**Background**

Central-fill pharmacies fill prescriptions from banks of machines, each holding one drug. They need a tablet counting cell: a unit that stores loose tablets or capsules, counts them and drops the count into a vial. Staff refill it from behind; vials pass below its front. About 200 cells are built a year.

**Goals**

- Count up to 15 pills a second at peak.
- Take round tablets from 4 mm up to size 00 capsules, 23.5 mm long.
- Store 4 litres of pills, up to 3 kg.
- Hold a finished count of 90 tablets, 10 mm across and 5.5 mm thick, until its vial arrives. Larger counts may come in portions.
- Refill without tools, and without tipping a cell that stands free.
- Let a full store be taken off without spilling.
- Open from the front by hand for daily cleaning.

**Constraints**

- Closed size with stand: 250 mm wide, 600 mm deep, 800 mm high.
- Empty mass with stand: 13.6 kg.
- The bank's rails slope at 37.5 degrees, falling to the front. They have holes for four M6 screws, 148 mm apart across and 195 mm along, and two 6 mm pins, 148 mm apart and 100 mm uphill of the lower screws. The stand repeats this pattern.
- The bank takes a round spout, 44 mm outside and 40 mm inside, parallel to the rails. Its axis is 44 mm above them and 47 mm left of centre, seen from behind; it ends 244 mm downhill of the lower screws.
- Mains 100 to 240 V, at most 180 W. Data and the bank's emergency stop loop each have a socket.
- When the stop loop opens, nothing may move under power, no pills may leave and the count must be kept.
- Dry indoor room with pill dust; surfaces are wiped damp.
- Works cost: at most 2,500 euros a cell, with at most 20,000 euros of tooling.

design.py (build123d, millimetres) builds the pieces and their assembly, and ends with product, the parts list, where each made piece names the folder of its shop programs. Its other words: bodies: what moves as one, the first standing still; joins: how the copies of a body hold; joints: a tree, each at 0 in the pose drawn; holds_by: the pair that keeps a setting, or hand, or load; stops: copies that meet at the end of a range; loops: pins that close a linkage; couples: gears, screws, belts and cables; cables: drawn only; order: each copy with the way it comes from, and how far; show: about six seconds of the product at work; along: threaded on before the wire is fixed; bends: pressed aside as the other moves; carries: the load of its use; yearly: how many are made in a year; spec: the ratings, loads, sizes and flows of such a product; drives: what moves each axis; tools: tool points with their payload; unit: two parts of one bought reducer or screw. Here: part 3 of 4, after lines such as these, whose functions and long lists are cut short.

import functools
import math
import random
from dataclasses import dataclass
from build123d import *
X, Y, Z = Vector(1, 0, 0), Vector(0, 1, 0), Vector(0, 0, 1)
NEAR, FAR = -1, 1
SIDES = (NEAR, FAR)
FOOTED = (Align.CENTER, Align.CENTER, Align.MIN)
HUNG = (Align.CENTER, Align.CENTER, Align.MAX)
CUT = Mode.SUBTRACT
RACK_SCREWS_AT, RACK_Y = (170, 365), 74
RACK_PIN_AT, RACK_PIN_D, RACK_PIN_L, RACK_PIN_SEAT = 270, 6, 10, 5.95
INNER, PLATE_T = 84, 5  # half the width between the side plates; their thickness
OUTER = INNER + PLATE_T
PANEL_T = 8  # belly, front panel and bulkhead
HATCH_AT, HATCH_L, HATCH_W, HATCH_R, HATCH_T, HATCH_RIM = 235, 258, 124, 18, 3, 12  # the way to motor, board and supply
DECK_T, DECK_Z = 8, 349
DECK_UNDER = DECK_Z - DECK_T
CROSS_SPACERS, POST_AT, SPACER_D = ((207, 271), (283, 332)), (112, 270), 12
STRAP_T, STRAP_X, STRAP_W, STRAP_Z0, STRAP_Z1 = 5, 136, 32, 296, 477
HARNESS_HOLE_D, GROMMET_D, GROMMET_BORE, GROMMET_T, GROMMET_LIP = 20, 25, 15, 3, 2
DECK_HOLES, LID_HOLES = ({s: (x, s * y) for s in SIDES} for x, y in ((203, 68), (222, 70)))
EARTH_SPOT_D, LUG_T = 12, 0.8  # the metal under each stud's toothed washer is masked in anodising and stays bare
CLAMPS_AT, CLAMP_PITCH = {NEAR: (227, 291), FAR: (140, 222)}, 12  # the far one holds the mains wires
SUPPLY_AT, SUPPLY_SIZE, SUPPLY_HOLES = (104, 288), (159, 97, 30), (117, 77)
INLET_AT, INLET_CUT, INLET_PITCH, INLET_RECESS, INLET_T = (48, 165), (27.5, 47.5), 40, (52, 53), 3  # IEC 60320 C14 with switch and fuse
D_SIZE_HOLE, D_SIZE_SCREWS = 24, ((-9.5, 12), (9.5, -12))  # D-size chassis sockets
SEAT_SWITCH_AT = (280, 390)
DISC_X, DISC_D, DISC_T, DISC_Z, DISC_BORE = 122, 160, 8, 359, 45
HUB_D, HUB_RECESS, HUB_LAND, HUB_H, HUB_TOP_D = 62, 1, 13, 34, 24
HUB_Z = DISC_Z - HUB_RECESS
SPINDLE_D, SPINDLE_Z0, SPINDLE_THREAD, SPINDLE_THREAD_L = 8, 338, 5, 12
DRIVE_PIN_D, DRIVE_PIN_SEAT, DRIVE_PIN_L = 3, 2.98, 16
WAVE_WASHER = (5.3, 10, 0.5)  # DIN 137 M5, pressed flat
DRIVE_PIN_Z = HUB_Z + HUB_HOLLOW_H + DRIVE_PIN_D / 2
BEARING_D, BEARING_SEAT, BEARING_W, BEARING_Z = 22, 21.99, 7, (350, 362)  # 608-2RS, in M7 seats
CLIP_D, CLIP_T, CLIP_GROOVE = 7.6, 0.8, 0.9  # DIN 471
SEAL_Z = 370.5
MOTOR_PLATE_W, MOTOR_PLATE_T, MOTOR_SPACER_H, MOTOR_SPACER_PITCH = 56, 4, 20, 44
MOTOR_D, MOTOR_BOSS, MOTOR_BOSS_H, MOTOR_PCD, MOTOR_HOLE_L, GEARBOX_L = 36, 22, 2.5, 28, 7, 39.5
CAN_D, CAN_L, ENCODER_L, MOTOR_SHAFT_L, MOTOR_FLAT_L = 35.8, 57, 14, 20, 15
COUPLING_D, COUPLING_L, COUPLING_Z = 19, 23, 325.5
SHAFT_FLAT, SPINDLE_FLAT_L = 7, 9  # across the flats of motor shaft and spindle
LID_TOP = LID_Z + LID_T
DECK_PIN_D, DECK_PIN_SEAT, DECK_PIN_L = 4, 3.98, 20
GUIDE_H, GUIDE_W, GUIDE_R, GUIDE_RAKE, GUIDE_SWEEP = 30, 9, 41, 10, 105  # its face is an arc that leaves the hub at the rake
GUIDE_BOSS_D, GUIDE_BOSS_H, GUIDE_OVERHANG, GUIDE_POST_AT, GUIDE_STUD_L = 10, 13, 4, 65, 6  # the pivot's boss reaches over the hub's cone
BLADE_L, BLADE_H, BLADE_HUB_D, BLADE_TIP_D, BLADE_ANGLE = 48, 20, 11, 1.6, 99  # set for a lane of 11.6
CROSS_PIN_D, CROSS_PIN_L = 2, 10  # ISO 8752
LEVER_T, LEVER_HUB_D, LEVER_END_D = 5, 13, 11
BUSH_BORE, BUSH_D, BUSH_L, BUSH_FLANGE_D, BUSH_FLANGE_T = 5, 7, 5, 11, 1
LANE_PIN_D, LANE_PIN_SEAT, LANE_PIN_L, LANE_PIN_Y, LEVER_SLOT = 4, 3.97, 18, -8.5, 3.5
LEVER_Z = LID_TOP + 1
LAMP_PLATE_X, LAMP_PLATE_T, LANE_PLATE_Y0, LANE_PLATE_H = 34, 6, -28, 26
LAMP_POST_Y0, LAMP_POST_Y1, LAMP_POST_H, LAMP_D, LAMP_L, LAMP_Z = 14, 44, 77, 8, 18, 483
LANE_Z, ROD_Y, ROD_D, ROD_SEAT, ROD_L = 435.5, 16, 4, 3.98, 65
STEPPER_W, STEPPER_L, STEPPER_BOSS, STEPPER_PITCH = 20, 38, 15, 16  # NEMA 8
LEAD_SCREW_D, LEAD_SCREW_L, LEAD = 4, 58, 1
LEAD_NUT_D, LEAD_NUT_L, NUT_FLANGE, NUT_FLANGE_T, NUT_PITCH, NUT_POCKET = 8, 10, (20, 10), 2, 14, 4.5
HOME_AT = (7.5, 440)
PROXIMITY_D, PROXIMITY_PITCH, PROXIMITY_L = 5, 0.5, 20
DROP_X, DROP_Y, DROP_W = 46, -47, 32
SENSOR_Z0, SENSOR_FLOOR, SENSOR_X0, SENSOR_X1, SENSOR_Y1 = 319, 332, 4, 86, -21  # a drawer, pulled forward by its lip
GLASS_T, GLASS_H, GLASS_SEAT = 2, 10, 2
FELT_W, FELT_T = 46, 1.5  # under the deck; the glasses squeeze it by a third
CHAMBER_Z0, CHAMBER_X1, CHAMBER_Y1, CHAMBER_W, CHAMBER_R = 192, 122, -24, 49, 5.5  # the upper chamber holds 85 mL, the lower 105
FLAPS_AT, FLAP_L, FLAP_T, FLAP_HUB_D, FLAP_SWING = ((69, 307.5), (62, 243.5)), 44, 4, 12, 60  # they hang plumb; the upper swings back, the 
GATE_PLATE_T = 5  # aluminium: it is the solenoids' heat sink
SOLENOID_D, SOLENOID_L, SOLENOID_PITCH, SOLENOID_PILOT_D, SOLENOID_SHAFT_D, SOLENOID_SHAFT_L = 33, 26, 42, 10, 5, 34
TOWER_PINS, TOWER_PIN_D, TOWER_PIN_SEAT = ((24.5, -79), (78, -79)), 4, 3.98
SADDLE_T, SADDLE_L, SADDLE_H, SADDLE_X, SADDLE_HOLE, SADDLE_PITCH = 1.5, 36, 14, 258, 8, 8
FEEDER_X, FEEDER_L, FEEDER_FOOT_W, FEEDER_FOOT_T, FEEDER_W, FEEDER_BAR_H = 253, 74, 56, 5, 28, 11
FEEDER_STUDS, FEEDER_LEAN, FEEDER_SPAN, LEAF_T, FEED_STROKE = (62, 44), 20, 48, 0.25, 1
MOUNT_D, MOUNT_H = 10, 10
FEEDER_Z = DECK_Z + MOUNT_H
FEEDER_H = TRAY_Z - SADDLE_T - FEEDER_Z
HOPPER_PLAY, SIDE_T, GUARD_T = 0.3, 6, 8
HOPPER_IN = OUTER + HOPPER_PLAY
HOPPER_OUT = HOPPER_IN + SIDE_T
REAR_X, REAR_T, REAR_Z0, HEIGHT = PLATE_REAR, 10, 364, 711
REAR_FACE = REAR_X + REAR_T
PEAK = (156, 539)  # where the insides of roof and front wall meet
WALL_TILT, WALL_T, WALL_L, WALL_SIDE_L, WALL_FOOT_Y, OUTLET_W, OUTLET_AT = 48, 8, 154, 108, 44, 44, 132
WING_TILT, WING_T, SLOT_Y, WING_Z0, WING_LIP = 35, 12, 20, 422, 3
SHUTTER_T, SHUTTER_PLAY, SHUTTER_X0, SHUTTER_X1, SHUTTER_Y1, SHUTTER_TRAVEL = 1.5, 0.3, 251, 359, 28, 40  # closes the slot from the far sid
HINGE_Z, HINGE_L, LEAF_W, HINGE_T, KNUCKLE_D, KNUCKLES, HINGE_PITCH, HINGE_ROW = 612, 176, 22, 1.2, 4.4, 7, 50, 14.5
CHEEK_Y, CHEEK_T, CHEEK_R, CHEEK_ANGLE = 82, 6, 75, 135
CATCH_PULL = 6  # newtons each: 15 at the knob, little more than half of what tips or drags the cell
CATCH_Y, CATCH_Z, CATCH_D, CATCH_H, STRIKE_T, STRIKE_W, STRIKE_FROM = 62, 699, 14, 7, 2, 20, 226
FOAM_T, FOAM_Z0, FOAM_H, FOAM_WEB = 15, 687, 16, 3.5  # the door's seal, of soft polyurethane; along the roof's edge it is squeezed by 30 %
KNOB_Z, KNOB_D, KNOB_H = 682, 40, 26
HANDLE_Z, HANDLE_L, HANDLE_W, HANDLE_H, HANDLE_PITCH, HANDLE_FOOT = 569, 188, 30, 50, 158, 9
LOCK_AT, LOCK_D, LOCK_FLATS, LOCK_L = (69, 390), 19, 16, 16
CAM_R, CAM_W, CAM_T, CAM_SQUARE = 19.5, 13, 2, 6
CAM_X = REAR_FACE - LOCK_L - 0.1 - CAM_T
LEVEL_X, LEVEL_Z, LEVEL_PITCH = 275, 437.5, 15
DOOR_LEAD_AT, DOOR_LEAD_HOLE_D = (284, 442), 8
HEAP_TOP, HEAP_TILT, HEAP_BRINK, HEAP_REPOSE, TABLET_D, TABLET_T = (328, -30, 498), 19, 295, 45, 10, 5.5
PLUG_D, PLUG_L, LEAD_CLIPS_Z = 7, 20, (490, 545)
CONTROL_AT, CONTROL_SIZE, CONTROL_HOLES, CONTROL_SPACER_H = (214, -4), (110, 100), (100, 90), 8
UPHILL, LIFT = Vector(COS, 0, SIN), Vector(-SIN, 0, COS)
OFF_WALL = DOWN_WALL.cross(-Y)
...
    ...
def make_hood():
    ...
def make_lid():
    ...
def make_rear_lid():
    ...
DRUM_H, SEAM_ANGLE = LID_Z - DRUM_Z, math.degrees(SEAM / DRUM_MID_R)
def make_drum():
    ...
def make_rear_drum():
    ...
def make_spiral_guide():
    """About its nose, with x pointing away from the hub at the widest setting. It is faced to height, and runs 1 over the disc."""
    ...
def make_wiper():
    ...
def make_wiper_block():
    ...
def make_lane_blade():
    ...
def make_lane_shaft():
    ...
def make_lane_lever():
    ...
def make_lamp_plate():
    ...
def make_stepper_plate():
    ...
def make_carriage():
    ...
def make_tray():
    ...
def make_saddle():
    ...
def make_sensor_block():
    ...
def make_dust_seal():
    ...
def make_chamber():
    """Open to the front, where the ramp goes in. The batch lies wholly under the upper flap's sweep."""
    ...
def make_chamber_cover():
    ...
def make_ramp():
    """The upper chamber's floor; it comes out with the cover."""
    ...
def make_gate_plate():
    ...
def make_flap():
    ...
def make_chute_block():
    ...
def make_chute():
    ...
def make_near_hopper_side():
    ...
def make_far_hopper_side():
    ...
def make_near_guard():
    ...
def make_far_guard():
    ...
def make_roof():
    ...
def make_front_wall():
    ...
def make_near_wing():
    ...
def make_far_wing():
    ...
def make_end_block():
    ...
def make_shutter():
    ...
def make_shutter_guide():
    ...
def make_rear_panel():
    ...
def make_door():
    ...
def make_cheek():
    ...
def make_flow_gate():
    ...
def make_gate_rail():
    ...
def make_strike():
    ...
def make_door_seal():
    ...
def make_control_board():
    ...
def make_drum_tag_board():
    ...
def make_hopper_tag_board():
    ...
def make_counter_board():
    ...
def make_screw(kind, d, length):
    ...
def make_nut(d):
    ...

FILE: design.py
def make_flange_nut():
    with BuildPart() as nut:
        with BuildSketch():
            RegularPolygon(3.5, 6, major_radius=False)
        extrude(amount=4.6)
        revolve(turned((0, 0), (5, 0), (5, 0.8), (3.4, 1.5), (0, 1.5)), Axis.Z)
        drilled(4, (0, 0))
    return nut.part


def make_pin(d, length):
    r, c = d / 2, d / 10
    with BuildPart() as pin:
        revolve(turned((0, 0), (r - c, 0), (r, c), (r, length - c), (r - c, length), (0, length)), Axis.Z)
    return pin.part


def make_ring(bore, d, length):
    with BuildPart() as ring:
        barrel(d, 0, length)
        drilled(bore, (0, 0))
    return ring.part


def make_spring_pin():
    r = CROSS_PIN_D / 2
    with BuildPart() as pin:
        revolve(turned((r - 0.4, 0), (r - 0.15, 0), (r, 0.45), (r, CROSS_PIN_L - 0.45), (r - 0.15, CROSS_PIN_L), (r - 0.4, CROSS_PIN_L)), Axis.Z)
        slab(0, r, -0.12, 0.12, 0, CROSS_PIN_L, CUT)
    return pin.part


def make_insert(d, length):
    with BuildPart() as insert:
        barrel(INSERT_HOLE[d], -length, 0)
        drilled(d, (0, 0))
    return insert.part


def make_standoff(length):
    with BuildPart() as standoff:
        with BuildSketch():
            RegularPolygon(3.5, 6, major_radius=False)
        extrude(amount=length)
        barrel(4, -GUIDE_STUD_L, 0)
        blind(4, 10, (0, 0, length))
    return standoff.part


def make_grommet():
    r, hole, bore, top = GROMMET_D / 2, HARNESS_HOLE_D / 2, GROMMET_BORE / 2, GROMMET_T + GROMMET_LIP
    with BuildPart() as grommet:
        revolve(turned((bore, -GROMMET_LIP, 0.4), (r, -GROMMET_LIP, 0.8), (r, 0, 0.8), (hole, 0), (hole, GROMMET_T), (r, GROMMET_T, 0.8), (r, top, 0.8), (bore, top, 0.4)), Axis.Z)
    return grommet.part


def make_lead_clip():
    with BuildPart() as clip:
        Box(12, 12, 6, align=FOOTED)
        with Locations(facing((0, 0, 3), Y)):
            Cylinder(1.8, 12, mode=CUT)
        slab(-1, 1, -6, 6, 3, 6, CUT)
    return clip.part


def make_inline_plug(bore):
    r, end = PLUG_D / 2, PLUG_L / 2
    with BuildPart() as plug:
        revolve(turned((bore / 2, -end), (r - 1, -end), (r, 3 - end), (r, -0.3), (r - 0.5, 0), (r, 0.3), (r, end - 3), (r - 1, end), (bore / 2, end)), Axis.Z)
    return plug.part


def make_bush():
    with BuildPart() as bush:
        barrel(BUSH_FLANGE_D, 0, BUSH_FLANGE_T)
        barrel(BUSH_D, BUSH_FLANGE_T - BUSH_L, 0)
        drilled(BUSH_BORE + 0.03, (0, 0))
    return bush.part


def make_clip():
    with BuildPart() as clip:
        barrel(10, 0, CLIP_T, -0.3)
        slab(3, 6.8, -2.8, 2.8, 0, CLIP_T)
        drilled(CLIP_D, (0, 0))
        drilled(1.2, (5.4, -1.6), (5.4, 1.6))
        slab(0, 7, -0.4, 0.4, 0, CLIP_T, CUT)
    return clip.part


def make_seal():
    r, bore = BEARING_D / 2, SPINDLE_D / 2
    with BuildPart() as seal:
        revolve(turned((r - 0.5, 0), (r, 0.7), (r, 6.3), (r - 0.5, 7), (bore + 1.5, 7), (bore + 1.4, 5), (bore, 2), (bore + 1.6, 0.4), (bore + 2.5, 0.4), (bore + 2.2, 5), (r - 2, 5), (r - 2, 0)), Axis.Z)
    return seal.part


def make_hand_nut():
    with BuildPart() as nut:
        revolve(turned((2.5, 0), (5, 0), (5, 6.5), (10, 6.5), (10, 11.5), (2.5, 11.5)), Axis.Z)
    return nut.part


def make_coupling():
    with BuildPart() as coupling:
        barrel(COUPLING_D, 0, COUPLING_L)
        drilled(SPINDLE_D, (0, 0))
        for k, z in enumerate((8.5, 10.5, 12.5, 14.5)):
            slab((-1) ** k * 10, (-1) ** k * -5.5, -10, 10, z - 0.25, z + 0.25, CUT)  # the beam's slits
        tapped_through(flat_frame(DISC_X, 0, COUPLING_Z), *COUPLING_SCREWS, past=2)
    return coupling.part


def make_gearbox():
    with BuildPart() as box:
        with Locations((0, 0, -GEARBOX_L / 2)):
            Cylinder(MOTOR_D / 2, GEARBOX_L)
        chamfer(box.edges(), 0.4)
        with BuildSketch(Plane.XY.offset(-MOTOR_HOLE_L - 1), Plane.XY.offset(2 - GEARBOX_L)):
            Circle(MOTOR_D / 2)
            Circle(MOTOR_D / 2 - 0.4, mode=CUT)
        extrude(amount=0.5, mode=CUT)  # joints of front cover, ring gear and motor flange
        barrel(MOTOR_BOSS, 0, MOTOR_BOSS_H)
        with PolarLocations(MOTOR_PCD / 2, 4, 45):
            Cylinder(1.5, 2 * MOTOR_HOLE_L, mode=CUT)
        Cylinder(SPINDLE_D / 2 + 0.1, 2 * MOTOR_HOLE_L, mode=CUT)
    return box.part


MOTOR_PLUG = (0, -CAN_D * 0.2, -GEARBOX_L - CAN_L - ENCODER_L - 2)


def make_gear_motor():
    end = -GEARBOX_L - CAN_L
    with BuildPart() as motor:
        barrel(CAN_D, end, -GEARBOX_L)
        fillet(motor.edges().group_by(Axis.Z)[0], CAN_D * 0.03)
        with Locations((0, 0, end + CAN_L * 0.45)):
            Cylinder(CAN_D / 2 + 0.08, CAN_L * 0.6)  # flux ring rolled round the can
        barrel(CAN_D * 0.9, end - ENCODER_L, end)  # encoder under its cap
        with Locations(MOTOR_PLUG):
            Box(15, 5, 5)  # six-way plug
            with Locations((0, 0, -1)):
                Box(13, 3.6, 4, mode=CUT)
    return motor.part


def make_motor_shaft():
    with BuildPart() as shaft:
        barrel(SPINDLE_D, -MOTOR_HOLE_L, MOTOR_SHAFT_L)
        chamfer(shaft.edges().group_by(Axis.Z)[-1], 0.4)
        slab(SHAFT_FLAT - SPINDLE_D / 2, SPINDLE_D, -SPINDLE_D, SPINDLE_D, MOTOR_SHAFT_L - MOTOR_FLAT_L, MOTOR_SHAFT_L, CUT)
    return shaft.part


def make_stepper():
    with BuildPart() as motor:
        Box(STEPPER_W, STEPPER_W, STEPPER_L, align=HUNG)
        chamfer(motor.edges().filter_by(Axis.Z), 1)
        barrel(STEPPER_BOSS, 0, 1.5)
        slab(-STEPPER_W / 2 - 4, 0, -5, 5, 2 - STEPPER_L, 9 - STEPPER_L)  # four-way socket
        barrel(LEAD_SCREW_D + 0.1, -20, 1.5, mode=CUT)
        blind(2, 3.5, *corners(STEPPER_PITCH, STEPPER_PITCH))
    return motor.part


def make_lead_screw():
    with BuildPart() as screw:
        barrel(LEAD_SCREW_D, -20, LEAD_SCREW_L)
    return screw.part


def make_lead_nut():
    with BuildPart() as nut:
        with BuildSketch():
            SlotOverall(*NUT_FLANGE)
        extrude(amount=NUT_FLANGE_T)
        barrel(LEAD_NUT_D, NUT_FLANGE_T - LEAD_NUT_L, 0)
        drilled(LEAD_SCREW_D, (0, 0))
        clearance(LEAD_NUT_FRAME, LEAD_NUT_SCREWS)
    return nut.part


def leaf_x(z, end):
    """The feeder's slanted faces, on which its leaf springs are clamped."""
    return end * FEEDER_SPAN / 2 + SADDLE_X - FEEDER_X + (z - FEEDER_H + FEEDER_BAR_H / 2) * math.tan(math.radians(FEEDER_LEAN))


def between_leaves(z0, z1, inset=0):
    return outline((leaf_x(z0, -1) + inset, z0), (leaf_x(z0, 1) - inset, z0), (leaf_x(z1, 1) - inset, z1), (leaf_x(z1, -1) + inset, z1), plane=Plane.XZ)


def make_feeder_base():
    with BuildPart() as base:
        Box(FEEDER_L, FEEDER_FOOT_W, FEEDER_FOOT_T, align=FOOTED)
        extrude(between_leaves(FEEDER_FOOT_T, 13), FEEDER_W / 2, Y, both=True)
        extrude(between_leaves(13, FEEDER_H - FEEDER_BAR_H - 1.5, 8), FEEDER_W / 2 - 1, Y, both=True)  # magnet coil
        drilled(4.5, *corners(*FEEDER_STUDS))
    return base.part


def make_feeder_bar():
    with BuildPart() as bar:
        extrude(between_leaves(FEEDER_H - FEEDER_BAR_H, FEEDER_H), FEEDER_W / 2, Y, both=True)
        chamfer(bar.edges().filter_by(Axis.X).group_by(Axis.Z)[-1], SADDLE_T)
        blind(3, 8, *[FEEDER_FRAME.location.inverse() * place for place in under(TRAY_SCREWS)])
    return bar.part


def make_feeder_leaf():
    z0, z1, t = FEEDER_FOOT_T + 1, FEEDER_H - 2, LEAF_T / math.cos(math.radians(FEEDER_LEAN))
    with BuildPart() as leaf:
        extrude(outline((leaf_x(z0, 1), z0), (leaf_x(z0, 1) + t, z0), (leaf_x(z1, 1) + t, z1), (leaf_x(z1, 1), z1), plane=Plane.XZ), FEEDER_W / 2, Y, both=True)
    return leaf.part


def make_rubber_mount():
    with BuildPart() as mount:
        barrel(MOUNT_D, 0, MOUNT_H)
        barrel(4, -DECK_T, MOUNT_H + 10)
    return mount.part


def make_solenoid():
    with BuildPart() as case:
        barrel(SOLENOID_D, -SOLENOID_L, 0)
        with BuildSketch():
            SlotCenterToCenter(SOLENOID_PITCH, 9)
        extrude(amount=-2)
        barrel(SOLENOID_PILOT_D, 0, GATE_PLATE_T)
        drilled(3.4, *[(s * SOLENOID_PITCH / 2, 0) for s in SIDES])
        barrel(SOLENOID_SHAFT_D + 0.1, -20, GATE_PLATE_T, mode=CUT)
    return case.part


def make_solenoid_shaft():
    with BuildPart() as shaft:
        barrel(SOLENOID_SHAFT_D, -20, SOLENOID_SHAFT_L)
        slab(-4, 4, FLAP_HUB_D / 2 - 4, 4, 8, SOLENOID_SHAFT_L, CUT)
    return shaft.part


def make_proximity_switch():
    with BuildPart() as switch:
        barrel(PROXIMITY_D, 4 - PROXIMITY_L, 0)
        barrel(PROXIMITY_D - 1, -PROXIMITY_L, 0)
    return switch.part


def make_drum_sensor():
    with BuildPart() as sensor:
        Box(24, 36, 23, align=HUNG)
        fillet(sensor.edges().filter_by(Axis.X).group_by(Axis.Z)[0], 4)
        barrel(12, -24, -23, 0, 9)  # lens
        blind(3, 6, (0, -11, 0), (0, 11, 0))
    return sensor.part


def make_level_sensor():
    with BuildPart() as sensor:
        slab(-6, 8, -11, 11, -10, 0)
        chamfer(sensor.edges().filter_by(Axis.Z), 1)
        barrel(6, -14, -10, 2, -5.5)  # plug
        blind(3, 7, *[(0, s * LEVEL_PITCH / 2, 0) for s in SIDES])
    return sensor.part


def make_block(w, h, t):
    with BuildPart() as block:
        Box(w, h, t, align=FOOTED)
    return block.part


def make_lamp():
    with BuildPart() as lamp:
        revolve(turned((0, -LAMP_L), (LAMP_D / 2, -LAMP_L), (LAMP_D / 2, 0), (5, 0), (5, 1.5), (2.5, 1.5), (2.5, 2.5, 0.9), (0, 2.5)), Axis.Z)
    return lamp.part


def make_supply():
    length, width, height = SUPPLY_SIZE
    with BuildPart() as supply:
        slab(-length / 2, length / 2 - 17, -width / 2, width / 2, 0, height)
        slab(-length / 2, length / 2, -width / 2, width / 2, 0, 1.5)
        slab(length / 2 - 17, length / 2, 3 - width / 2, 70 - width / 2, 0, 20)  # seven terminals under their cover
        with Locations((-8.5, 0, height)), GridLocations(12, 12, 10, 7):
            Cylinder(3.5, 2, mode=CUT)
        blind(3, 4, *[facing((x, y, 0), -Z) for x, y in corners(*SUPPLY_HOLES)])
    return supply.part


def make_inlet():
    w, h = INLET_CUT
    with BuildPart() as inlet:
        with BuildSketch():
            RectangleRounded(w + 3.5, h + 4, 2)
            SlotCenterToCenter(INLET_PITCH, 10)
        extrude(amount=INLET_T)
        with BuildSketch():
            RectangleRounded(w - 0.5, h - 0.5, 2)
        extrude(amount=-24)
        extrude(outline((-12, -21.5), (12, -21.5), (12, -10), (7.5, -5.5), (-7.5, -5.5), (-12, -10), plane=Plane.XY.offset(3)), 17, -Z, mode=CUT)
        for x, y in ((-7, -15.5), (7, -15.5), (0, -11.5)):
            slab(x - 1, x + 1, y - 2, y + 2, -14, 0)  # pins
        slab(-11, 11, -3.5, 4, 3, 4)  # fuse drawer
        slab(-9.5, 9.5, 8, 20, 3, 7)  # rocker
        for x in (-7, 0, 7):
            slab(x - 0.4, x + 0.4, 11.6, 16.4, -32, -24)  # tabs
        clearance(INLET_FRAME, INLET_SCREWS)
    return inlet.part


def make_inlet_boot():
    w, h = INLET_CUT
    with BuildPart() as boot:
        with BuildSketch(Plane.XY.offset(-6)):
            RectangleRounded(w + 2, h + 2, 4)
        extrude(amount=-34)
        with BuildSketch(Plane.XY.offset(-6)):
            RectangleRounded(w - 2, h - 2, 2)  # it is stretched over the inlet's body
        extrude(amount=-33, mode=CUT)
        drilled(3, *[(x, 14) for x in (-7, 0, 7)])
    return boot.part


def make_chassis_socket(data):
    with BuildPart() as socket:
        with BuildSketch():
            RectangleRounded(26, 31, 3)
        extrude(amount=2)
        barrel(D_SIZE_HOLE - 0.4, -24, 0)
        if data:
            slab(-6, 6, -4.5, 4.5, -13, 2, CUT)
        else:
            blind(2.5, 12, *[(*polar(4, a), 2) for a in range(45, 360, 90)])
        drilled(3.4, *D_SIZE_SCREWS)
    return socket.part


def make_ring_terminal():
    with BuildPart() as terminal:
        barrel(8, 0, LUG_T)
        slab(0, 8, -2, 2, 0, LUG_T)
        slab(7, 17, -2.5, 2.5, 0, 5)
        drilled(4.3, (0, 0))
    return terminal.part


def make_harness_clamp():
    with BuildPart() as clamp:
        extrude(outline((-11, 0), (11, 0), (11, 24, 8), (-11, 24, 8), plane=Plane.YZ), 5, X, both=True)
        with Locations(facing((0, 0, 14), X)):
            Cylinder(6, 12, mode=CUT)
        blind(3, 6, *[facing((0, s * CLAMP_PITCH / 2, 0), -Z) for s in SIDES])
    return clamp.part


def make_hinge_leaf(side):
    """The lower leaf (side -1) carries the pin."""
    pitch, r = HINGE_L / KNUCKLES, KNUCKLE_D / 2
    with BuildPart() as leaf:
        slab(-HINGE_L / 2, HINGE_L / 2, side * (r + 0.3), side * LEAF_W, -r, HINGE_T - r)
        for k in range(side > 0, KNUCKLES, 2):
            x = (k + 0.5) * pitch - HINGE_L / 2
            slab(x - pitch / 2 + 0.1, x + pitch / 2 - 0.1, 0, side * LEAF_W, -r, HINGE_T - r)
            with Locations(facing((x, 0, 0), X)):
                Cylinder(r, pitch - 0.2)
        with Locations(facing((0, 0, 0), X)):
            Cylinder(0.95 if side < 0 else 1, HINGE_L, mode=Mode.ADD if side < 0 else CUT)
        drilled(3.4, *[(y, side * HINGE_ROW) for y in HINGE_YS])
    return leaf.part


def make_knob():
    r = KNOB_D / 2
    with BuildPart() as knob:
        revolve(turned((0, 0), (9, 0), (9, 13), (r, 17, 1.5), (r, KNOB_H, 1.5), (r - 3, KNOB_H), (r - 4, KNOB_H - 4), (6, KNOB_H - 4), (6, KNOB_H - 1), (0, KNOB_H - 1)), Axis.Z)
        with Locations((0, 0, KNOB_H - 5)), PolarLocations(r / 2 + 1, 6, 15):
            Box(r - 7, 1.6, 3.5, align=FOOTED)
        blind(5, 12, facing((0, 0, 0), -Z))
    return knob.part


def make_handle():
    half = [(HANDLE_L / 2, 0), (HANDLE_L / 2, 12, 6), (HANDLE_L / 2 - 22, HANDLE_H, 8)]
    inside = [(HANDLE_L / 2 - 32, 0), (HANDLE_L / 2 - 40, HANDLE_H - 16, 8)]
    with BuildPart() as handle:
        extrude(outline(*half, *[(-p[0], *p[1:]) for p in half[::-1] + inside], *inside[::-1], plane=Plane.XZ), HANDLE_W / 2, Y, both=True)
        fillet([e for e in handle.edges() if abs(abs(e.center().Y) - HANDLE_W / 2) < 1e-6 and e.center().Z > 1], 2.5)
        with BuildSketch(Plane.XY.offset(HANDLE_FOOT)):
            with Locations(*[(s * (HANDLE_PITCH / 2 + 12), 0) for s in SIDES]):
                RectangleRounded(40, 21, 4)
        extrude(amount=HANDLE_H, mode=CUT)
        drilled(6.6, *[(s * HANDLE_PITCH / 2, 0) for s in SIDES])
    return handle.part


def make_lock_barrel():
    with BuildPart() as lock:
        with BuildSketch():
            Circle(LOCK_D / 2)
            Rectangle(LOCK_D, LOCK_FLATS, mode=Mode.INTERSECT)
        extrude(amount=-LOCK_L)
        revolve(turned((0, 0), (15.5, 0), (15.5, 3, 1.5), (11.5, 3), (11.5, 15, 1.5), (0, 15)), Axis.Z)
        with BuildSketch(Plane.XY.offset(3)):
            RegularPolygon(14.5, 6)
        extrude(amount=3.5)
        drilled(12.1, (0, 0))
        blind(17.2, 4, (0, 0, 15))
    return lock.part


def make_lock_plug():
    back = CAM_X + CAM_T - REAR_FACE
    with BuildPart() as plug:
        barrel(17, 11, 14.5)
        barrel(12, back, 11)
        with Locations((0, 0, back)):
            Box(CAM_SQUARE, CAM_SQUARE, CAM_T - 0.2, align=HUNG)
        blind(4, 11, facing((0, 0, back - CAM_T), -Z))
        slab(-0.8, 0.8, -4, 4, 4, 14.5, CUT)  # keyway
    return plug.part


def make_lock_cam():
    with BuildPart() as cam:
        with BuildSketch():
            SlotCenterPoint((0, (CAM_W / 2 - CAM_R) / 2), (0, 0), CAM_W)
            Rectangle(CAM_SQUARE + 0.1, CAM_SQUARE + 0.1, mode=CUT)
        extrude(amount=CAM_T)
    return cam.part


def make_lock_nut():
    with BuildPart() as nut:
        with BuildSketch():
            RegularPolygon(11, 6, major_radius=False, rotation=30)
            Circle(LOCK_D / 2, mode=CUT)
        extrude(amount=3)
    return nut.part


def make_tablets():
    """The hopper's load: a heap in the trough and on the shut shutter, with single tablets on its top and against the rear panel."""
    (x0, y0, z0), fall, back = HEAP_TOP, math.tan(math.radians(HEAP_TILT)), REAR_X - TABLET_D / 2 - 0.3
    brink, repose = Vector(HEAP_BRINK, 0, z0 - fall * (x0 - HEAP_BRINK)), math.tan(math.radians(HEAP_REPOSE))
    luck, spots = random.Random(4), []

    def top(x, y):
        return min(z0 - fall * math.hypot(x - x0, y - y0), brink.Z - repose * (HEAP_BRINK - x))

    for _ in range(9000):
        x, y = luck.uniform(252, back), luck.uniform(5.5 - HOPPER_IN, HOPPER_IN - 5.5)
        p = Vector(x, y, top(x, y)) if luck.random() < 0.6 else Vector(back, y, luck.uniform(WING_Z0, z0))
        if max(wing_z(y, -5.1), WING_Z0 + 8) < p.Z <= top(p.X, y) and all((p - q).length > TABLET_D * 0.92 for q in spots):
            spots.append(p)
    with BuildPart() as tablet:
        with BuildSketch(Plane.XZ):
            with BuildLine():
                Polyline((0, TABLET_T / 2), (0, -TABLET_T / 2))
                RadiusArc((0, -TABLET_T / 2), (TABLET_D * 0.45, -0.8), -7)
                Line((TABLET_D * 0.45, -0.8), (TABLET_D * 0.45, 0.8))
                RadiusArc((TABLET_D * 0.45, 0.8), (0, TABLET_T / 2), -7)
            make_face()
        revolve(axis=Axis.Z)
    half = [(SLOT_Y - 0.2, WING_Z0 + SHUTTER_T + 0.2), (SLOT_Y - 0.2, wing_z(SLOT_Y)), (SLOT_Y, wing_z(SLOT_Y)), (HOPPER_IN - 1, wing_z(HOPPER_IN - 1)), (HOPPER_IN - 1, z0 + 1)]
    with BuildPart() as heap:
        extrude(outline(*half, *[(-y, z) for y, z in half[::-1]], plane=Plane.YZ.offset(back)), back - PEAK[0], -X)
        split(bisect_by=Plane(on_wall(0, 0, -0.5), z_dir=-OFF_WALL))
        split(bisect_by=Plane(brink, z_dir=(repose, 0, -1)))
        with Locations((x0, y0, z0)):
            Cone(300, 0, 300 * fall, align=HUNG, mode=Mode.INTERSECT)
        add([Pos(p) * Rot(luck.uniform(-35, 35), luck.uniform(5, 75), 0) * tablet.part for p in spots], clean=False)
    return heap.part

# ---------------------------------------------------------------- assembly
def fitted(kind, d, length):
    return [place * make_screw(kind, d, length) for row in ALL_SCREWS if (row.kind, row.d, row.length) == (kind, d, length) for place in row.places]


def at(frame, piece):
    return frame.location * piece


def each(places, piece):
    return [(p.location if isinstance(p, Plane) else p) * piece for p in places]


SCREW_NAMES = {CSK: "Countersunk screw", CAP: "Cap screw", BUTTON: "Button screw", SET: "Set screw", BRASS_THUMB: "Brass thumb screw", TALL_THUMB: "Thumb screw", GATE_THUMB: "Gate thumb screw",
               FLAT_THUMB: "Flat thumb screw", NYLON_THUMB: "Nylon thumb screw"}
BEARING_PLACES = [Pos(DISC_X, 0, z) for z in BEARING_Z]
MOUNT_AT = corners(*FEEDER_STUDS, FEEDER_X)
LUG_FRAMES = [f.offset(TOOTHED_WASHER[2]) for f in EARTH_FRAMES]
SWITCH_PLACES = [
    facing((LAMP_PLATE_X + LAMP_PLATE_T - 0.5, *HOME_AT), X),
    *[facing((x, CHAMBER_Y1 + 0.5, z), -Y) for x, z in FLAP_SWITCHES],
    facing((SEAT_SWITCH_AT[0], OUTER - 0.5, SEAT_SWITCH_AT[1]), Y),
]
SWITCH_GRIPS = (*[t - 0.5 for t in (LAMP_PLATE_T, GATE_PLATE_T, GATE_PLATE_T, PLATE_T)], WING_T)
LAMP_PLACE = facing((LAMP_PLATE_X, (LAMP_POST_Y0 + LAMP_POST_Y1) / 2, LAMP_Z), -X)
HANDLE_BACKS = [facing((REAR_X, s * HANDLE_PITCH / 2, HANDLE_Z), -X) for s in SIDES]
GLASS_PLACES = [Pos(DROP_X, DROP_Y, SENSOR_FLOOR - GLASS_SEAT) * Rot(Z=a) * Pos(GLASS_T / 2, (DROP_W + GLASS_T) / 2 + 0.05) for a in range(0, 360, 90)]
HOME_RUN, LAMP_RUN = ((60, 64, 426), (190, 68, 426)), ((110, 76, 432), (LID_HOLES[FAR][0], 75.5, 432))  # cables' straights
DOOR_RUN, TAG_RUN, DRUM_SENSOR_RUN = [(x, 80, DOOR_LEAD_AT[1]) for x in (DOOR_LEAD_AT[0], 234)], ((224, -80, 408), (224, -80, 376)), ((192, -72, 457), (216.5, -70, 433))
PLUG_PLACES = [facing((Vector(a) + Vector(b)) / 2, Vector(b) - Vector(a)) for a, b in (HOME_RUN, LAMP_RUN, DOOR_RUN, TAG_RUN, DRUM_SENSOR_RUN)]

if __name__ == "__main__":
    assembly = Compound(children=[
        at(FLOOR_FRAME, make_stand_floor()),  # Stand floor-1
        at(STAND_FRAMES[NEAR], make_near_stand_side()),  # Near stand side-1
        at(STAND_FRAMES[FAR], make_far_stand_side()),  # Far stand side-1
        at(SHELF_FRAME, make_shelf()),  # Shelf-1
        at(BACK_FRAME, make_stand_back()),  # Stand back-1
        at(STOP_FRAME, make_stand_stop()),  # Stand stop-1
        *each([facing(on_slope(RACK_PIN_AT, s * RACK_Y, 0.5 - RACK_PIN_L / 2), LIFT) for s in SIDES], make_pin(RACK_PIN_D, RACK_PIN_L)),  # Rack pin
        at(PLATE_FRAMES[NEAR], make_near_plate()),  # Near plate-1
        at(PLATE_FRAMES[FAR], make_far_plate()),  # Far plate-1
        at(DECK_FRAME, make_deck()),  # Deck-1
        *each(DECK_PINS, make_pin(DECK_PIN_D, DECK_PIN_L)),  # Deck pin
        at(BELLY_FRAME, make_belly()),  # Belly-1
        *each(under(RACK_SCREWS), make_insert(6, PANEL_T)),  # Insert M6
        at(BELLY_FRAME, make_hatch()),  # Hatch-1
        *each(under(HATCH_SCREWS), make_insert(3, PANEL_T - HATCH_T)),  # Insert M3
        *each([Pos(x, y, DECK_UNDER) for x, y in DECK_HOLES.values()], make_grommet()),  # Grommet
        at(FRONT_FRAME, make_front_panel()),  # Front panel-1
        at(BULKHEAD_FRAME, make_bulkhead()),  # Bulkhead-1
        *each([facing((x, -INNER, z), Y) for x, z in CROSS_SPACERS], make_cross_spacer()),  # Cross spacer
        facing((POST_AT[0], -INNER, POST_AT[1]), Y) * make_tower_post(),  # Tower post-1
        at(STRAP_FRAME, make_strap()),  # Strap-1
        Pos(*DRUM_SENSOR_AT, STRAP_Z1 - STRAP_T) * make_drum_sensor(),  # Drum level sensor-1
        at(HOUSING_FRAME, make_bearing_housing()),  # Bearing housing-1
        *each(BEARING_PLACES, make_ring(12.5, BEARING_D, BEARING_W)),  # Bearing outer ring
        *each(BEARING_PLACES, make_ring(SPINDLE_D, 12.5, BEARING_W)),  # Bearing inner ring
        at(SPINDLE_FRAME, make_spindle()),  # Spindle-1
        *each([Pos(DISC_X, 0, BEARING_Z[0] - CLIP_T), Pos(DISC_X, 0, BEARING_Z[1] + BEARING_W)], make_clip()),  # Circlip
        Pos(DISC_X, 0, SEAL_Z) * make_seal(),  # Lip seal-1
        facing((DISC_X, -DRIVE_PIN_L / 2, DRIVE_PIN_Z), Y) * make_pin(DRIVE_PIN_D, DRIVE_PIN_L),  # Drive pin-1
        Pos(DISC_X, 0, COUPLING_Z) * make_coupling(),  # Coupling-1
        at(MOTOR_FRAME, make_motor_plate()),  # Motor plate-1
        at(MOTOR_FRAME, make_gearbox()),  # Gearbox-1
        at(MOTOR_FRAME, make_gear_motor()),  # Gear motor-1
        at(MOTOR_FRAME, make_motor_shaft()),  # Gear motor shaft-1
        *each([p * Pos(Z=-MOTOR_PLATE_T - MOTOR_SPACER_H) for p in MOTOR_PLATE_SCREWS.places], make_ring(4.3, 8, MOTOR_SPACER_H)),  # Motor spacer
        at(DISC_FRAME, make_disc()),  # Disc-1
        at(HUB_FRAME, make_disc_hub()),  # Disc hub-1
        Pos(DISC_X, 0, HUB_Z + HUB_H) * make_ring(*WAVE_WASHER),  # Wave washer-1
        Pos(DISC_X, 0, HUB_Z + HUB_H + WAVE_WASHER[2]) * make_hand_nut(),  # Hand nut-1
        at(HOOD_FRAME, make_hood()),  # Hood-1
        at(LID_FRAME, make_lid()),  # Lid-1
        at(DRUM_FRAME, make_drum()),  # Drum-1
        at(LID_FRAME, make_rear_lid()),  # Rear lid-1
        at(DRUM_FRAME, make_rear_drum()),  # Rear drum-1
        at(DRUM_TAG_FRAME, make_drum_tag_board()),  # Drum tag board-1
        at(GUIDE_FRAME, make_spiral_guide()),  # Spiral guide-1
        *each(GUIDE_POSTS, make_standoff(DRUM_H - GUIDE_H)),  # Guide spacer
        at(WIPER_FRAME, make_wiper()),  # Wiper-1
        at(WIPER_BLOCK_FRAME, make_wiper_block()),  # Wiper block-1
        at(BLADE_FRAME, make_lane_blade()),  # Lane blade-1
        at(BLADE_FRAME, make_lane_shaft()),  # Lane shaft-1
        at(LEVER_FRAME, make_lane_lever()),  # Lane lever-1
        *each([f.location * facing((0, -CROSS_PIN_L / 2, h / 2), Y, X) for f, h in ((BLADE_FRAME, BLADE_H), (LEVER_FRAME, LEVER_T))], make_spring_pin()),  # Cross pin
        at(LAMP_PLATE_FRAME, make_lamp_plate()),  # Lamp plate-1
        at(STEPPER_PLATE_FRAME, make_stepper_plate()),  # Stepper plate-1
        *each([facing((LAMP_PLATE_X + 3, s * ROD_Y, LANE_Z), X) for s in SIDES], make_pin(ROD_D, ROD_L)),  # Guide rod
        at(CARRIAGE_FRAME, make_carriage()),  # Carriage-1
        Pos(LANE_PIN_X, LANE_PIN_Y, LEVER_Z + 0.5) * make_pin(LANE_PIN_D, LANE_PIN_L),  # Lane pin-1
        at(STEPPER_FRAME, make_stepper()),  # Stepper-1
        at(STEPPER_FRAME, make_lead_screw()),  # Lead screw-1
        at(LEAD_NUT_FRAME, make_lead_nut()),  # Lead nut-1
        LAMP_PLACE * make_lamp(),  # Ready lamp-1
        LAMP_PLACE * Pos(Z=-LAMP_PLATE_T - NUTS[LAMP_D][1]) * make_nut(LAMP_D),  # Lamp nut-1
        *each(SWITCH_PLACES, make_proximity_switch()),  # Proximity switch
        *each([p * Pos(Z=-t - NUTS[PROXIMITY_D][1]) for p, t in zip((*SWITCH_PLACES, PROBE_PLACE), SWITCH_GRIPS)], make_nut(PROXIMITY_D)),  # Switch nut
        *each([Pos(x, y, DECK_Z) for x, y in MOUNT_AT], make_rubber_mount()),  # Rubber mount
        at(FEEDER_FRAME, make_feeder_base()),  # Feeder base-1
        at(FEEDER_FRAME, make_feeder_bar()),  # Feeder bar-1
        *each([FEEDER_FRAME.location * Pos(x) for x in (0, -FEEDER_SPAN - LEAF_T / -FEED_WAY.X)], make_feeder_leaf()),  # Feeder leaf
        at(TRAY_FRAME, make_tray()),  # Tray-1
        at(SADDLE_FRAME, make_saddle()),  # Saddle-1
        at(SENSOR_FRAME, make_sensor_block()),  # Sensor block-1
        *each(GLASS_PLACES, make_block(DROP_W + GLASS_T, GLASS_T, GLASS_H)),  # Window
        at(COUNTER_FRAME, make_counter_board()),  # Counter board-1
        at(flat_frame(DROP_X, DROP_Y, DECK_UNDER - FELT_T), make_dust_seal()),  # Dust seal-1
        at(CHAMBER_FRAME, make_chamber()),  # Chamber-1
        at(COVER_FRAME, make_chamber_cover()),  # Chamber cover-1
        at(RAMP_FRAME, make_ramp()),  # Ramp-1
        at(GATE_PLATE_FRAME, make_gate_plate()),  # Gate plate-1
        *each(FLAP_FRAMES, make_flap()),  # Flap
        Pos(*PIVOT, LID_TOP) * make_bush(),  # Bush-1
        *each(SOLENOID_FRAMES, make_solenoid()),  # Solenoid
        *each(SOLENOID_FRAMES, make_solenoid_shaft()),  # Solenoid shaft
        at(CHUTE_BLOCK_FRAME, make_chute_block()),  # Chute block-1
        *each([Pos(x, y, CHAMBER_Z0 - 8) for x, y in TOWER_PINS], make_pin(TOWER_PIN_D, 16)),  # Tower pin
        at(CHUTE_FRAME, make_chute()),  # Chute-1
        at(SUPPLY_FRAME, make_supply()),  # Power supply-1
        at(INLET_FRAME, make_inlet()),  # Mains inlet-1
        at(INLET_FRAME, make_inlet_boot()),  # Inlet boot-1
        *each([p * Rot(X=180) for p in under(INLET_SCREWS)], make_nut(3)),  # Nut M3
        at(DATA_FRAME, make_chassis_socket(True)),  # Data socket-1
        at(STOP_LOOP_FRAME, make_chassis_socket(False)),  # Stop loop socket-1
        *each(EARTH_FRAMES, make_ring(*TOOTHED_WASHER)),  # Toothed washer M4
        *each(LUG_FRAMES, make_ring_terminal()),  # Earth terminal
        *each([Plane((x, s * INNER, z), X, Y * -s) for s, (x, z) in CLAMPS_AT.items()], make_harness_clamp()),  # Harness clamp
        at(CONTROL_FRAME, make_control_board()),  # Control board-1
        *each([Pos(x, y, CONTROL_FRAME.origin.Z) for x, y in corners(*CONTROL_HOLES, *CONTROL_AT)], make_ring(3.2, 6, CONTROL_SPACER_H)),  # Board spacer
        at(HOPPER_FRAMES[NEAR], make_near_hopper_side()),  # Near hopper side-1
        at(HOPPER_FRAMES[FAR], make_far_hopper_side()),  # Far hopper side-1
        at(GUARD_FRAMES[NEAR], make_near_guard()),  # Near guard-1
        at(GUARD_FRAMES[FAR], make_far_guard()),  # Far guard-1
        at(ROOF_FRAME, make_roof()),  # Roof-1
        at(WALL_FRAME, make_front_wall()),  # Front wall-1
        at(WING_FRAME, make_near_wing()),  # Near wing-1
        at(WING_FRAME, make_far_wing()),  # Far wing-1
        at(END_BLOCK_FRAME, make_end_block()),  # End block-1
        at(SHUTTER_FRAME, make_shutter()),  # Shutter-1
        at(SHUTTER_FRAME, make_shutter_guide()),  # Shutter guide-1
        at(REAR_FRAME, make_rear_panel()),  # Rear panel-1
        at(FLOW_GATE_FRAME, make_flow_gate()),  # Flow gate-1
        *each(under(GATE_SCREWS, SHUTTER_SCREW), make_insert(4, WALL_T)),  # Gate insert M4
        *each(under(*DOOR_STOP_SCREWS.values()), make_insert(4, SIDE_T)),  # Stop insert M4
        *each(under(*GUARD_SCREWS.values()), make_insert(3, 5)),  # Guard insert M3
        *each([p * Pos(Z=-WASHER[2]) for row in HOPPER_SCREWS.values() for p in row.places], make_ring(*WASHER)),  # Washer M4
        *each(RAIL_FRAMES.values(), make_gate_rail()),  # Gate rail
        *each(STRIKE_FRAMES.values(), make_strike()),  # Strike
        at(DOOR_FRAME, make_door()),  # Door-1
        *each(CHEEK_FRAMES.values(), make_cheek()),  # Cheek
        at(HINGE_FRAME, make_hinge_leaf(-1)),  # Fixed hinge leaf-1
        at(HINGE_FRAME, make_hinge_leaf(1)),  # Door hinge leaf-1
        at(cross_frame(REAR_FACE, 0, KNOB_Z), make_knob()),  # Knob-1
        *each([cross_frame(REAR_X - CATCH_H, s * CATCH_Y, CATCH_Z) for s in SIDES], make_ring(3, CATCH_D, CATCH_H)),  # Pot magnet
        at(cross_frame(REAR_X - FOAM_T, 0, FOAM_Z0), make_door_seal()),  # Door seal-1
        facing((DOOR_MAGNET[0], CHEEK_Y + 1, DOOR_MAGNET[1]), Y) * make_pin(6, 5),  # Door magnet-1
        facing((DOOR_MAGNET[0], HOPPER_OUT, DOOR_SWITCH_Z), Y, X) * make_block(12, 23, 6),  # Door switch-1
        *each([facing((DOOR_MAGNET[0], HOPPER_OUT, z), Y, X) for z in LEAD_CLIPS_Z], make_lead_clip()),  # Lead clip
        *each(PLUG_PLACES, make_inline_plug(3.4)),  # Inline plug

        at(cross_frame(REAR_FACE, 0, HANDLE_Z), make_handle()),  # Handle-1
        *each([*HANDLE_BACKS, *[p * Pos(Z=-LARGE_WASHER[2]) for p in RACK_SCREWS.places]], make_ring(*LARGE_WASHER)),  # Large washer M6
        *each([p * Pos(Z=LARGE_WASHER[2]) for p in HANDLE_BACKS], make_nut(6)),  # Nut M6
        *each([*[Pos(x, y, FEEDER_Z + FEEDER_FOOT_T) for x, y in MOUNT_AT], *[f.offset(LUG_T) for f in LUG_FRAMES]], make_flange_nut()),  # Flange nut M4
        at(LOCK_FRAME, make_lock_barrel()),  # Lock barrel-1
        at(LOCK_FRAME, make_lock_plug()),  # Lock plug-1
        at(cross_frame(CAM_X, *LOCK_AT), make_lock_cam()),  # Lock cam-1
        at(LOCK_FRAME.offset(-REAR_T - 3), make_lock_nut()),  # Lock nut-1
        at(HOPPER_TAG_FRAME, make_hopper_tag_board()),  # Hopper tag board-1
        at(Plane((LEVEL_X, -HOPPER_IN, LEVEL_Z), X, -Y), make_level_sensor()),  # Hopper level sensor-1
        PROBE_PLACE * make_proximity_switch(),  # Level probe-1
        make_tablets(),  # Tablets-1
        *fitted(CSK, 3, 6),  # Countersunk screw M3x6
        *fitted(CSK, 3, 8),  # Countersunk screw M3x8
        *fitted(CSK, 3, 10),  # Countersunk screw M3x10
        *fitted(CSK, 3, 14),  # Countersunk screw M3x14
        *fitted(CSK, 3, 16),  # Countersunk screw M3x16
        *fitted(CSK, 4, 12),  # Countersunk screw M4x12
        *fitted(CSK, 4, 16),  # Countersunk screw M4x16
        *fitted(CSK, 4, 25),  # Countersunk screw M4x25
        *fitted(CSK, 5, 16),  # Countersunk screw M5x16
        *fitted(CAP, 2, 6),  # Cap screw M2x6
        *fitted(CAP, 2, 10),  # Cap screw M2x10
        *fitted(CAP, 3, 6),  # Cap screw M3x6
        *fitted(CAP, 3, 10),  # Cap screw M3x10
        *fitted(CAP, 3, 12),  # Cap screw M3x12
        *fitted(CAP, 3, 30),  # Cap screw M3x30
        *fitted(CAP, 4, 12),  # Cap screw M4x12
        *fitted(CAP, 4, 30),  # Cap screw M4x30
        *fitted(CAP, 5, 20),  # Cap screw M5x20
        *fitted(CAP, 6, 20),  # Cap screw M6x20
        *fitted(CAP, 6, 30),  # Cap screw M6x30
        *fitted(BUTTON, 3, 8),  # Button screw M3x8
        *fitted(BUTTON, 3, 10),  # Button screw M3x10
        *fitted(BUTTON, 3, 12),  # Button screw M3x12
        *fitted(BUTTON, 3, 16),  # Button screw M3x16
        *fitted(BUTTON, 3, 20),  # Button screw M3x20
        *fitted(BUTTON, 3, 25),  # Button screw M3x25
        *fitted(BUTTON, 4, 8),  # Button screw M4x8
        *fitted(BUTTON, 4, 10),  # Button screw M4x10
        *fitted(BUTTON, 4, 16),  # Button screw M4x16
        *fitted(BUTTON, 4, 25),  # Button screw M4x25
        *fitted(BUTTON, 5, 20),  # Button screw M5x20
        *fitted(SET, 3, 4),  # Set screw M3x4
        *fitted(SET, 4, 6),  # Set screw M4x6
        *fitted(BRASS_THUMB, 4, 16),  # Brass thumb screw M4x16
        *fitted(TALL_THUMB, 3, 6),  # Thumb screw M3x6
        *fitted(TALL_THUMB, 3, 14),  # Thumb screw M3x14
        *fitted(GATE_THUMB, 4, 8),  # Gate thumb screw M4x8
        *fitted(FLAT_THUMB, 4, 8),  # Flat thumb screw M4x8
        *fitted(FLAT_THUMB, 4, 12),  # Flat thumb screw M4x12
        *fitted(NYLON_THUMB, 3, 20),  # Nylon thumb screw M3x20
    ])


# ---------------------------------------------------------------- product
def screw_name(row):
    return f"{SCREW_NAMES[row.kind]} M{row.d}x{row.length}"


def screws(*rows):
    """The copies' names of these rows of screws."""
    names = []
    for row in rows:
        before = sum(len(r.places) for r in ALL_SCREWS[:ALL_SCREWS.index(row)] if r.size == row.size)
        names += [f"{screw_name(row)}-{before + k + 1}" for k in range(len(row.places))]
    return names


def some(name, *numbers):
    return [f"{name}-{k}" for k in numbers]


def put(names, way=None, travel=40):
    names = [n if n[0] == "@" or n.rpartition("-")[2].isdigit() else n + "-1" for n in ([names] if isinstance(names, str) else names)]
    return {"put": names} if way is None else {"put": names, "from": list(way), "travel": travel}


def drive(*rows):
    return [put(screws(row), row.way, row.length + row.sunk + 3) for row in rows]


def earth(k):
    """An earth stud's toothed washer, lug and nut."""
    way = EARTH_FRAMES[k - 1].z_dir
    return [put(f"Toothed washer M4-{k}", way), put(f"Earth terminal-{k}", way), put(f"Flange nut M4-{4 + k}", way)]


def group(name, *steps):
    return {"group": name, "steps": list(steps)}


def made(name, material, finish, **more):
    return {name: {"folder": name.lower().replace(" ", "_"), "material": material, "finish": finish, **more}}


def bought(what, material, finish, grams, *threads, **more):
    return {"bought": what, "material": material, "finish": finish, "grams": grams, **({"threads": list(threads)} if threads else {}), **more}


def thread(d, start, end, male=False, pitch=None):
    return {"male": male, "d": d, "pitch": pitch or PITCH[d], "from": list(start), "to": list(end)}


def insert_entry(d, length, finish, grams):
    return bought(f"knurled heat-set insert M{d} x {length}, for a hole of {INSERT_HOLE[d]}", "brass", finish, grams, thread(d, (0, 0, 0), (0, 0, -length)))


def screw_entry(row):
    if row.kind in (CSK, CAP, BUTTON, SET):
        return {"bought": row.size, "finish": "blackened steel" if row is RACK_SCREWS else "stainless steel"}
    material, finish, grams = {BRASS_THUMB: ("brass", "brass", 10), TALL_THUMB: ("stainless steel", "stainless steel", 5), GATE_THUMB: ("steel and PA6", "#3a3a3a plastic", 5),
                               FLAT_THUMB: ("stainless steel", "stainless steel", 8), NYLON_THUMB: ("PA6", "white plastic", 0.5)}[row.kind]
    return bought(f"knurled {row.size}", material, finish, grams, thread(row.d, (0, 0, 0), (0, 0, -row.length), True))


ALU, BENT_ALU, ACETAL, STEEL_316 = "aluminium 6061-T6", "aluminium 5052-H32", "acetal (POM)", "stainless steel 316"
GOLD, BLACK, GREY, WHITE, CREAM, BLUE = "#c4935a anodised aluminium", "#1c1b1b plastic", "#55545a plastic", "#f1efe6 plastic", "#e3dfd0 plastic", "#174a7a plastic"
MADE = [
    ("HDPE", BLACK, ["Stand floor", "Near stand side", "Far stand side", "Shelf", "Stand back", "Stand stop"]),
    (ALU, GOLD, ["Near plate", "Far plate", "Lamp plate", "Stepper plate", "Lane lever"]),
    (BENT_ALU, GOLD, ["Strap"]),
    (ALU, "aluminium", ["Cross spacer", "Tower post", "Bearing housing", "Motor plate", "Wiper block"]),
    (ALU, "#c9cacc anodised aluminium", ["Deck", "Flap", "Gate plate", "Flow gate"]),
    ("ABS V0", GREY, ["Belly", "Bulkhead"]),
    ("ABS V0", BLACK, ["Hatch"]),
    ("ABS V0", "#9a9694 plastic", ["Front panel"]),
    ("stainless steel 303", "stainless steel", ["Spindle", "Lane shaft"]),
    (ACETAL, WHITE, ["Disc", "Disc hub", "Hood", "Drum", "Rear drum", "Spiral guide", "Lane blade", "Carriage", "Ramp"]),
    (ACETAL, CREAM, ["Front wall", "Near wing", "Far wing", "End block"]),
    (ACETAL, "#8d9090 plastic", ["Gate rail", "Shutter guide"]),
    (STEEL_316, "stainless steel", ["Tray", "Saddle", "Shutter", "Wiper"]),
    ("stainless steel 430", "stainless steel", ["Strike"]),
    ("PC", BLACK, ["Sensor block"]),
    ("PC", "clear", ["Lid", "Rear lid", "Chamber", "Chamber cover", "Chute block", "Near hopper side", "Far hopper side", "Near guard", "Far guard", "Roof", "Rear panel", "Door", "Cheek"]),
    ("PC", "#e6e4e2 plastic", ["Chute"]),
    ("foam", "#e6dfd0 rubber", ["Door seal"]),
    ("felt", "black felt", ["Dust seal"]),
    ("FR4", BLUE, ["Control board", "Counter board", "Drum tag board", "Hopper tag board"]),
]
GEAR_MOTOR = "planetary gear motor 36 mm, 24 V, 110 rpm, 1.5 N m, encoder"
STEPPER = "lead screw stepper motor NEMA 8 x 38, 24 V, 0.6 A, screw 4 x 1 with flanged nut"
FEEDER = "linear vibrating feeder drive, solenoid actuator 24 V 15 W on leaf springs"
SOLENOID = "rotary solenoid 33 mm, 60 degrees, one of each hand, 24 V, 3 W held (20 W for 0.15 s to pull in), with thermal fuse and return spring 0.025 N m"
HINGE = "continuous hinge 44 x 1.2, 176 long, satin aluminium"
LOCK = "cam lock 19 x 16, raised head, square drive"
BOUGHT = {
    "Rack pin": {"bought": "ISO2338 6x10"},
    "Drive pin": {"bought": "ISO2338 3x16"},
    "Cross pin": bought("slotted spring pin ISO 8752 2 x 10, heavy duty, stainless", "stainless spring steel 301", "stainless steel", 0.15, flexible=True),
    "Lane pin": {"bought": "ISO2338 4x18"},
    "Guide rod": {"bought": "ISO2338 4x65"},
    "Deck pin": {"bought": "ISO2338 4x20"},
    "Tower pin": {"bought": "ISO2338 4x16"},
    "Insert M6": insert_entry(6, PANEL_T, "brass", 1.8),
    "Insert M3": {"bought": "INSERT M3x5"},
    "Gate insert M4": insert_entry(4, WALL_T, "nickel", 1),
    "Guard insert M3": {"bought": "INSERT M3x5", "finish": "nickel"},
    "Stop insert M4": insert_entry(4, SIDE_T, "nickel", 0.8),
    "Nut M3": {"bought": "ISO10511 M3", "finish": "stainless steel"},
    "Nut M6": {"bought": "ISO7040 M6", "finish": "stainless steel"},
    "Washer M4": {"bought": "ISO7089 M4", "finish": "stainless steel"},
    "Toothed washer M4": bought("serrated lock washer DIN 6798 A M4, external teeth", "spring steel", "zinc steel", 0.12),
    "Wave washer": {"bought": "DIN137 M5", "finish": "stainless steel"},
    "Grommet": bought("rubber grommet for a 20 mm hole, 20 x 15, 3 mm panel", "rubber", "black rubber", 2.2, flexible=True),
    "Lead clip": bought("self-adhesive cable clip 12 x 12, for 3.5 mm, clear", "PC", "clear", 0.7),
    "Inline plug": bought("keyed in-line plug and socket, up to four poles, 7 x 20", "PA6", "black plastic", 1.5),
    "Switch nut": {"bought": "ISO4035 M5x0.5", "finish": "stainless steel"},
    "Lamp nut": {"bought": "ISO4035 M8x0.75", "finish": "stainless steel"},
    "Flange nut M4": bought("serrated flange nut M4, class 8, zinc plated", "steel, class 8", "zinc steel", 1.5, thread(4, (0, 0, 0), (0, 0, 4.6))),
    "Large washer M6": bought("large washer ISO7093 M6, 18 x 1.6, black stainless", "stainless steel", "blackened steel", 2.8),
    "Hand nut": {"bought": "DIN466 M5", "finish": "stainless steel"},
    "Bearing outer ring": {"bought": "BEARING 608"},
    "Bearing inner ring": {"bought": "BEARING 608"},
    "Door magnet": {"bought": "MAGNET 6x5"},
    "Circlip": bought("shaft circlip DIN 471 8 x 0.8, groove 7.6 x 0.9", "spring steel", "blackened steel", 0.2, flexible=True),
    "Lip seal": bought("rotary shaft seal 8 x 22 x 7, type A, nbr", "rubber", "black rubber", 5),
    "Coupling": bought("beam coupling 19 x 23, bores 8 and 8, 3 N m", "stainless steel", "stainless steel", 35, *[thread(4, (0, -COUPLING_D / 2, z), (0, -SPINDLE_D / 2, z)) for z in (5, COUPLING_L - 5)]),
    "Gearbox": bought(GEAR_MOTOR, "steel and zinc", "steel", 181.7, *[thread(3, (*polar(MOTOR_PCD / 2, a), 0), (*polar(MOTOR_PCD / 2, a), -MOTOR_HOLE_L)) for a in range(45, 360, 90)]),
    "Gear motor": bought(GEAR_MOTOR, "zinc steel", "grey zinc steel", 227),
    "Gear motor shaft": bought(GEAR_MOTOR, "steel C45", "steel", 11),
    "Motor spacer": bought("aluminium round spacer M4 x 20, plain, outside 8", "aluminium", "aluminium", 2),
    "Guide spacer": bought("stainless hexagon standoff M4 x 25, male and female, 7 across", "stainless steel", "stainless steel", 8,
                           thread(4, (0, 0, 0), (0, 0, -GUIDE_STUD_L), True), thread(4, (0, 0, DRUM_H - GUIDE_H), (0, 0, DRUM_H - GUIDE_H - 10))),
    "Board spacer": bought("aluminium round spacer M3 x 8, plain, outside 6", "aluminium", "aluminium", 0.4),
    "Bush": bought("flanged plain bush 5 x 7 x 5, flange 11, plastic", "PA6", "dark grey plastic", 0.2),
    "Stepper": bought(STEPPER, "steel and aluminium", "aluminium", 80, *[thread(2, (x, y, 0), (x, y, -3.5)) for x, y in corners(STEPPER_PITCH, STEPPER_PITCH)]),
    "Lead screw": bought(STEPPER, "stainless steel 304", "steel", 6, thread(LEAD_SCREW_D, (0, 0, 2), (0, 0, LEAD_SCREW_L), True, LEAD)),
    "Lead nut": bought(STEPPER, "brass", "brass", 5, thread(LEAD_SCREW_D, (0, 0, NUT_FLANGE_T), (0, 0, NUT_FLANGE_T - LEAD_NUT_L), False, LEAD)),
    "Ready lamp": bought("panel indicator lamp 8 mm, LED, 24 V DC, green", "PC", "#d8e0d4 plastic", 2, thread(LAMP_D, (0, 0, 0), (0, 0, -LAMP_L), True, 0.75)),
    "Proximity switch": bought("photoelectric proximity switch M5, 24 V", "stainless steel", "stainless steel", 2, thread(PROXIMITY_D, (0, 0, 0), (0, 0, 4 - PROXIMITY_L), True, PROXIMITY_PITCH)),
    "Drum level sensor": bought("photoelectric level sensor 24 V, background suppression", "ABS", BLACK, 25, *[thread(3, (0, s * 11, 0), (0, s * 11, -6)) for s in SIDES]),
    "Hopper level sensor": bought("fibre-optic sensor amplifier 24 V, flat, with plug", "PBT", BLACK, 5, *[thread(3, (0, s * LEVEL_PITCH / 2, 0), (0, s * LEVEL_PITCH / 2, -7)) for s in SIDES]),
    "Level probe": bought("fibre-optic probe M5, diffuse, 10 mm range, with its twin fibre", "stainless steel", "stainless steel", 2, thread(PROXIMITY_D, (0, 0, 0), (0, 0, 4 - PROXIMITY_L), True, PROXIMITY_PITCH)),
    "Door switch": bought("reed switch 23 x 12 x 6, self-adhesive", "ABS", WHITE, 3),
    "Rubber mount": bought("rubber buffer mount 10 x 10 M4, two studs", "rubber", "black rubber", 4, thread(4, (0, 0, 0), (0, 0, -DECK_T), True), thread(4, (0, 0, MOUNT_H), (0, 0, MOUNT_H + 10), True)),
    "Feeder base": bought(FEEDER, "steel", "#2a2622 paint", 340),
    "Feeder bar": bought(FEEDER, "aluminium", "aluminium", 40, *[thread(3, *[p.position - FEEDER_FRAME.origin + Y * y for y in (0, 8)]) for p in under(TRAY_SCREWS)]),
    "Feeder leaf": bought(FEEDER, "spring steel", "blackened steel", 2, flexible=True),
    "Window": bought("glass window 34 x 10 x 2", "glass", "clear", 1.7),
    "Solenoid": bought(SOLENOID, "steel", "zinc steel", 115),
    "Solenoid shaft": bought(SOLENOID, "steel", "steel", 7),
    "Power supply": bought("enclosed power supply 24 V 150 W, 6.5 A, 159 x 97 x 30", "aluminium", "aluminium", 480, *[thread(3, (x, y, 0), (x, y, 2)) for x, y in corners(*SUPPLY_HOLES)]),
    "Mains inlet": bought("IEC appliance inlet with switch and fuse 4 A, C14, 250 V, screwed", "PA6", "black plastic", 30),
    "Inlet boot": bought("insulating boot for the inlet's tabs, push-on", "rubber", "black rubber", 12),
    "Data socket": bought("RJ45 chassis socket, D size", "zinc", "black paint", 25),
    "Stop loop socket": bought("four-pole chassis socket 10 A, D size", "zinc", "black paint", 25),
    "Earth terminal": bought("crimp ring terminal M4, 0.5-1.5 mm2", "copper", "tin", 1),
    "Harness clamp": bought("nylon harness clamp 12 mm, two M3 inserts", "PA6", "black plastic", 4, *[thread(3, (0, s * CLAMP_PITCH / 2, 0), (0, s * CLAMP_PITCH / 2, 6)) for s in SIDES]),
    "Fixed hinge leaf": bought(HINGE, "aluminium", "#d6d6d2 paint", 18),
    "Door hinge leaf": bought(HINGE, "aluminium", "#d6d6d2 paint", 14),
    "Knob": bought("ribbed knob 40 mm, M5 insert", "bakelite", "black plastic", 18, thread(5, (0, 0, 0), (0, 0, 12))),
    "Pot magnet": bought(f"ferrite pot magnet 14 x 7, tapped M3, {CATCH_PULL} N", "steel", "nickel", 7, thread(3, (0, 0, 0), (0, 0, CATCH_H))),
    "Handle": bought("bridge handle 188 long, for M6 at 158", "PA6-GF30", BLACK, 95),
    "Lock barrel": bought(LOCK, "zinc", "chrome", 45, thread(LOCK_D, (0, 0, 0), (0, 0, -LOCK_L), True, 1)),
    "Lock plug": bought(LOCK, "zinc", "blackened steel", 22, thread(4, *[(0, 0, CAM_X - REAR_FACE + z) for z in (0.2, 11)])),
    "Lock cam": bought("straight lock cam 20 x 2, square hole 6", "zinc steel", "zinc steel", 4),
    "Lock nut": bought("thin hexagon nut M19 x 1, 22 across", "zinc steel", "zinc steel", 3, thread(LOCK_D, (0, 0, 0), (0, 0, 3), False, 1)),
    "Tablets": bought("coated tablets 10 mm, a heap", "tablets", "#c9412c plastic", 420, prop=True),
}
PIECES = {**{k: v for material, finish, names in MADE for name in names for k, v in made(name, material, finish).items()}, **BOUGHT, **{screw_name(r): screw_entry(r) for r in ALL_SCREWS}}

ORDER = [
    # No press force passes through the balls: the lower bearing goes onto the spindle by its inner ring, then into the housing by its outer ring.
    # The upper one is pressed by both rings at once, while the anvil bears the housing and, through the coupling's bore, the spindle's end.
    group("spindle", put("Spindle"), put("Circlip-1", -Z), put(["Bearing outer ring-1", "Bearing inner ring-1"], Z, 60), put("Coupling", -Z), *drive(COUPLING_SCREWS[1])),
    group("bearings", put("Bearing housing"), put("@spindle", -Z, 80), put(["Bearing outer ring-2", "Bearing inner ring-2"], Z, 60),
          put("Circlip-2", Z), put("Lip seal", Z), put("Drive pin", -Y)),
    group("motor", put(["Gearbox", "Gear motor", "Gear motor shaft"]), put("Motor plate", Z), *drive(MOTOR_SCREWS)),
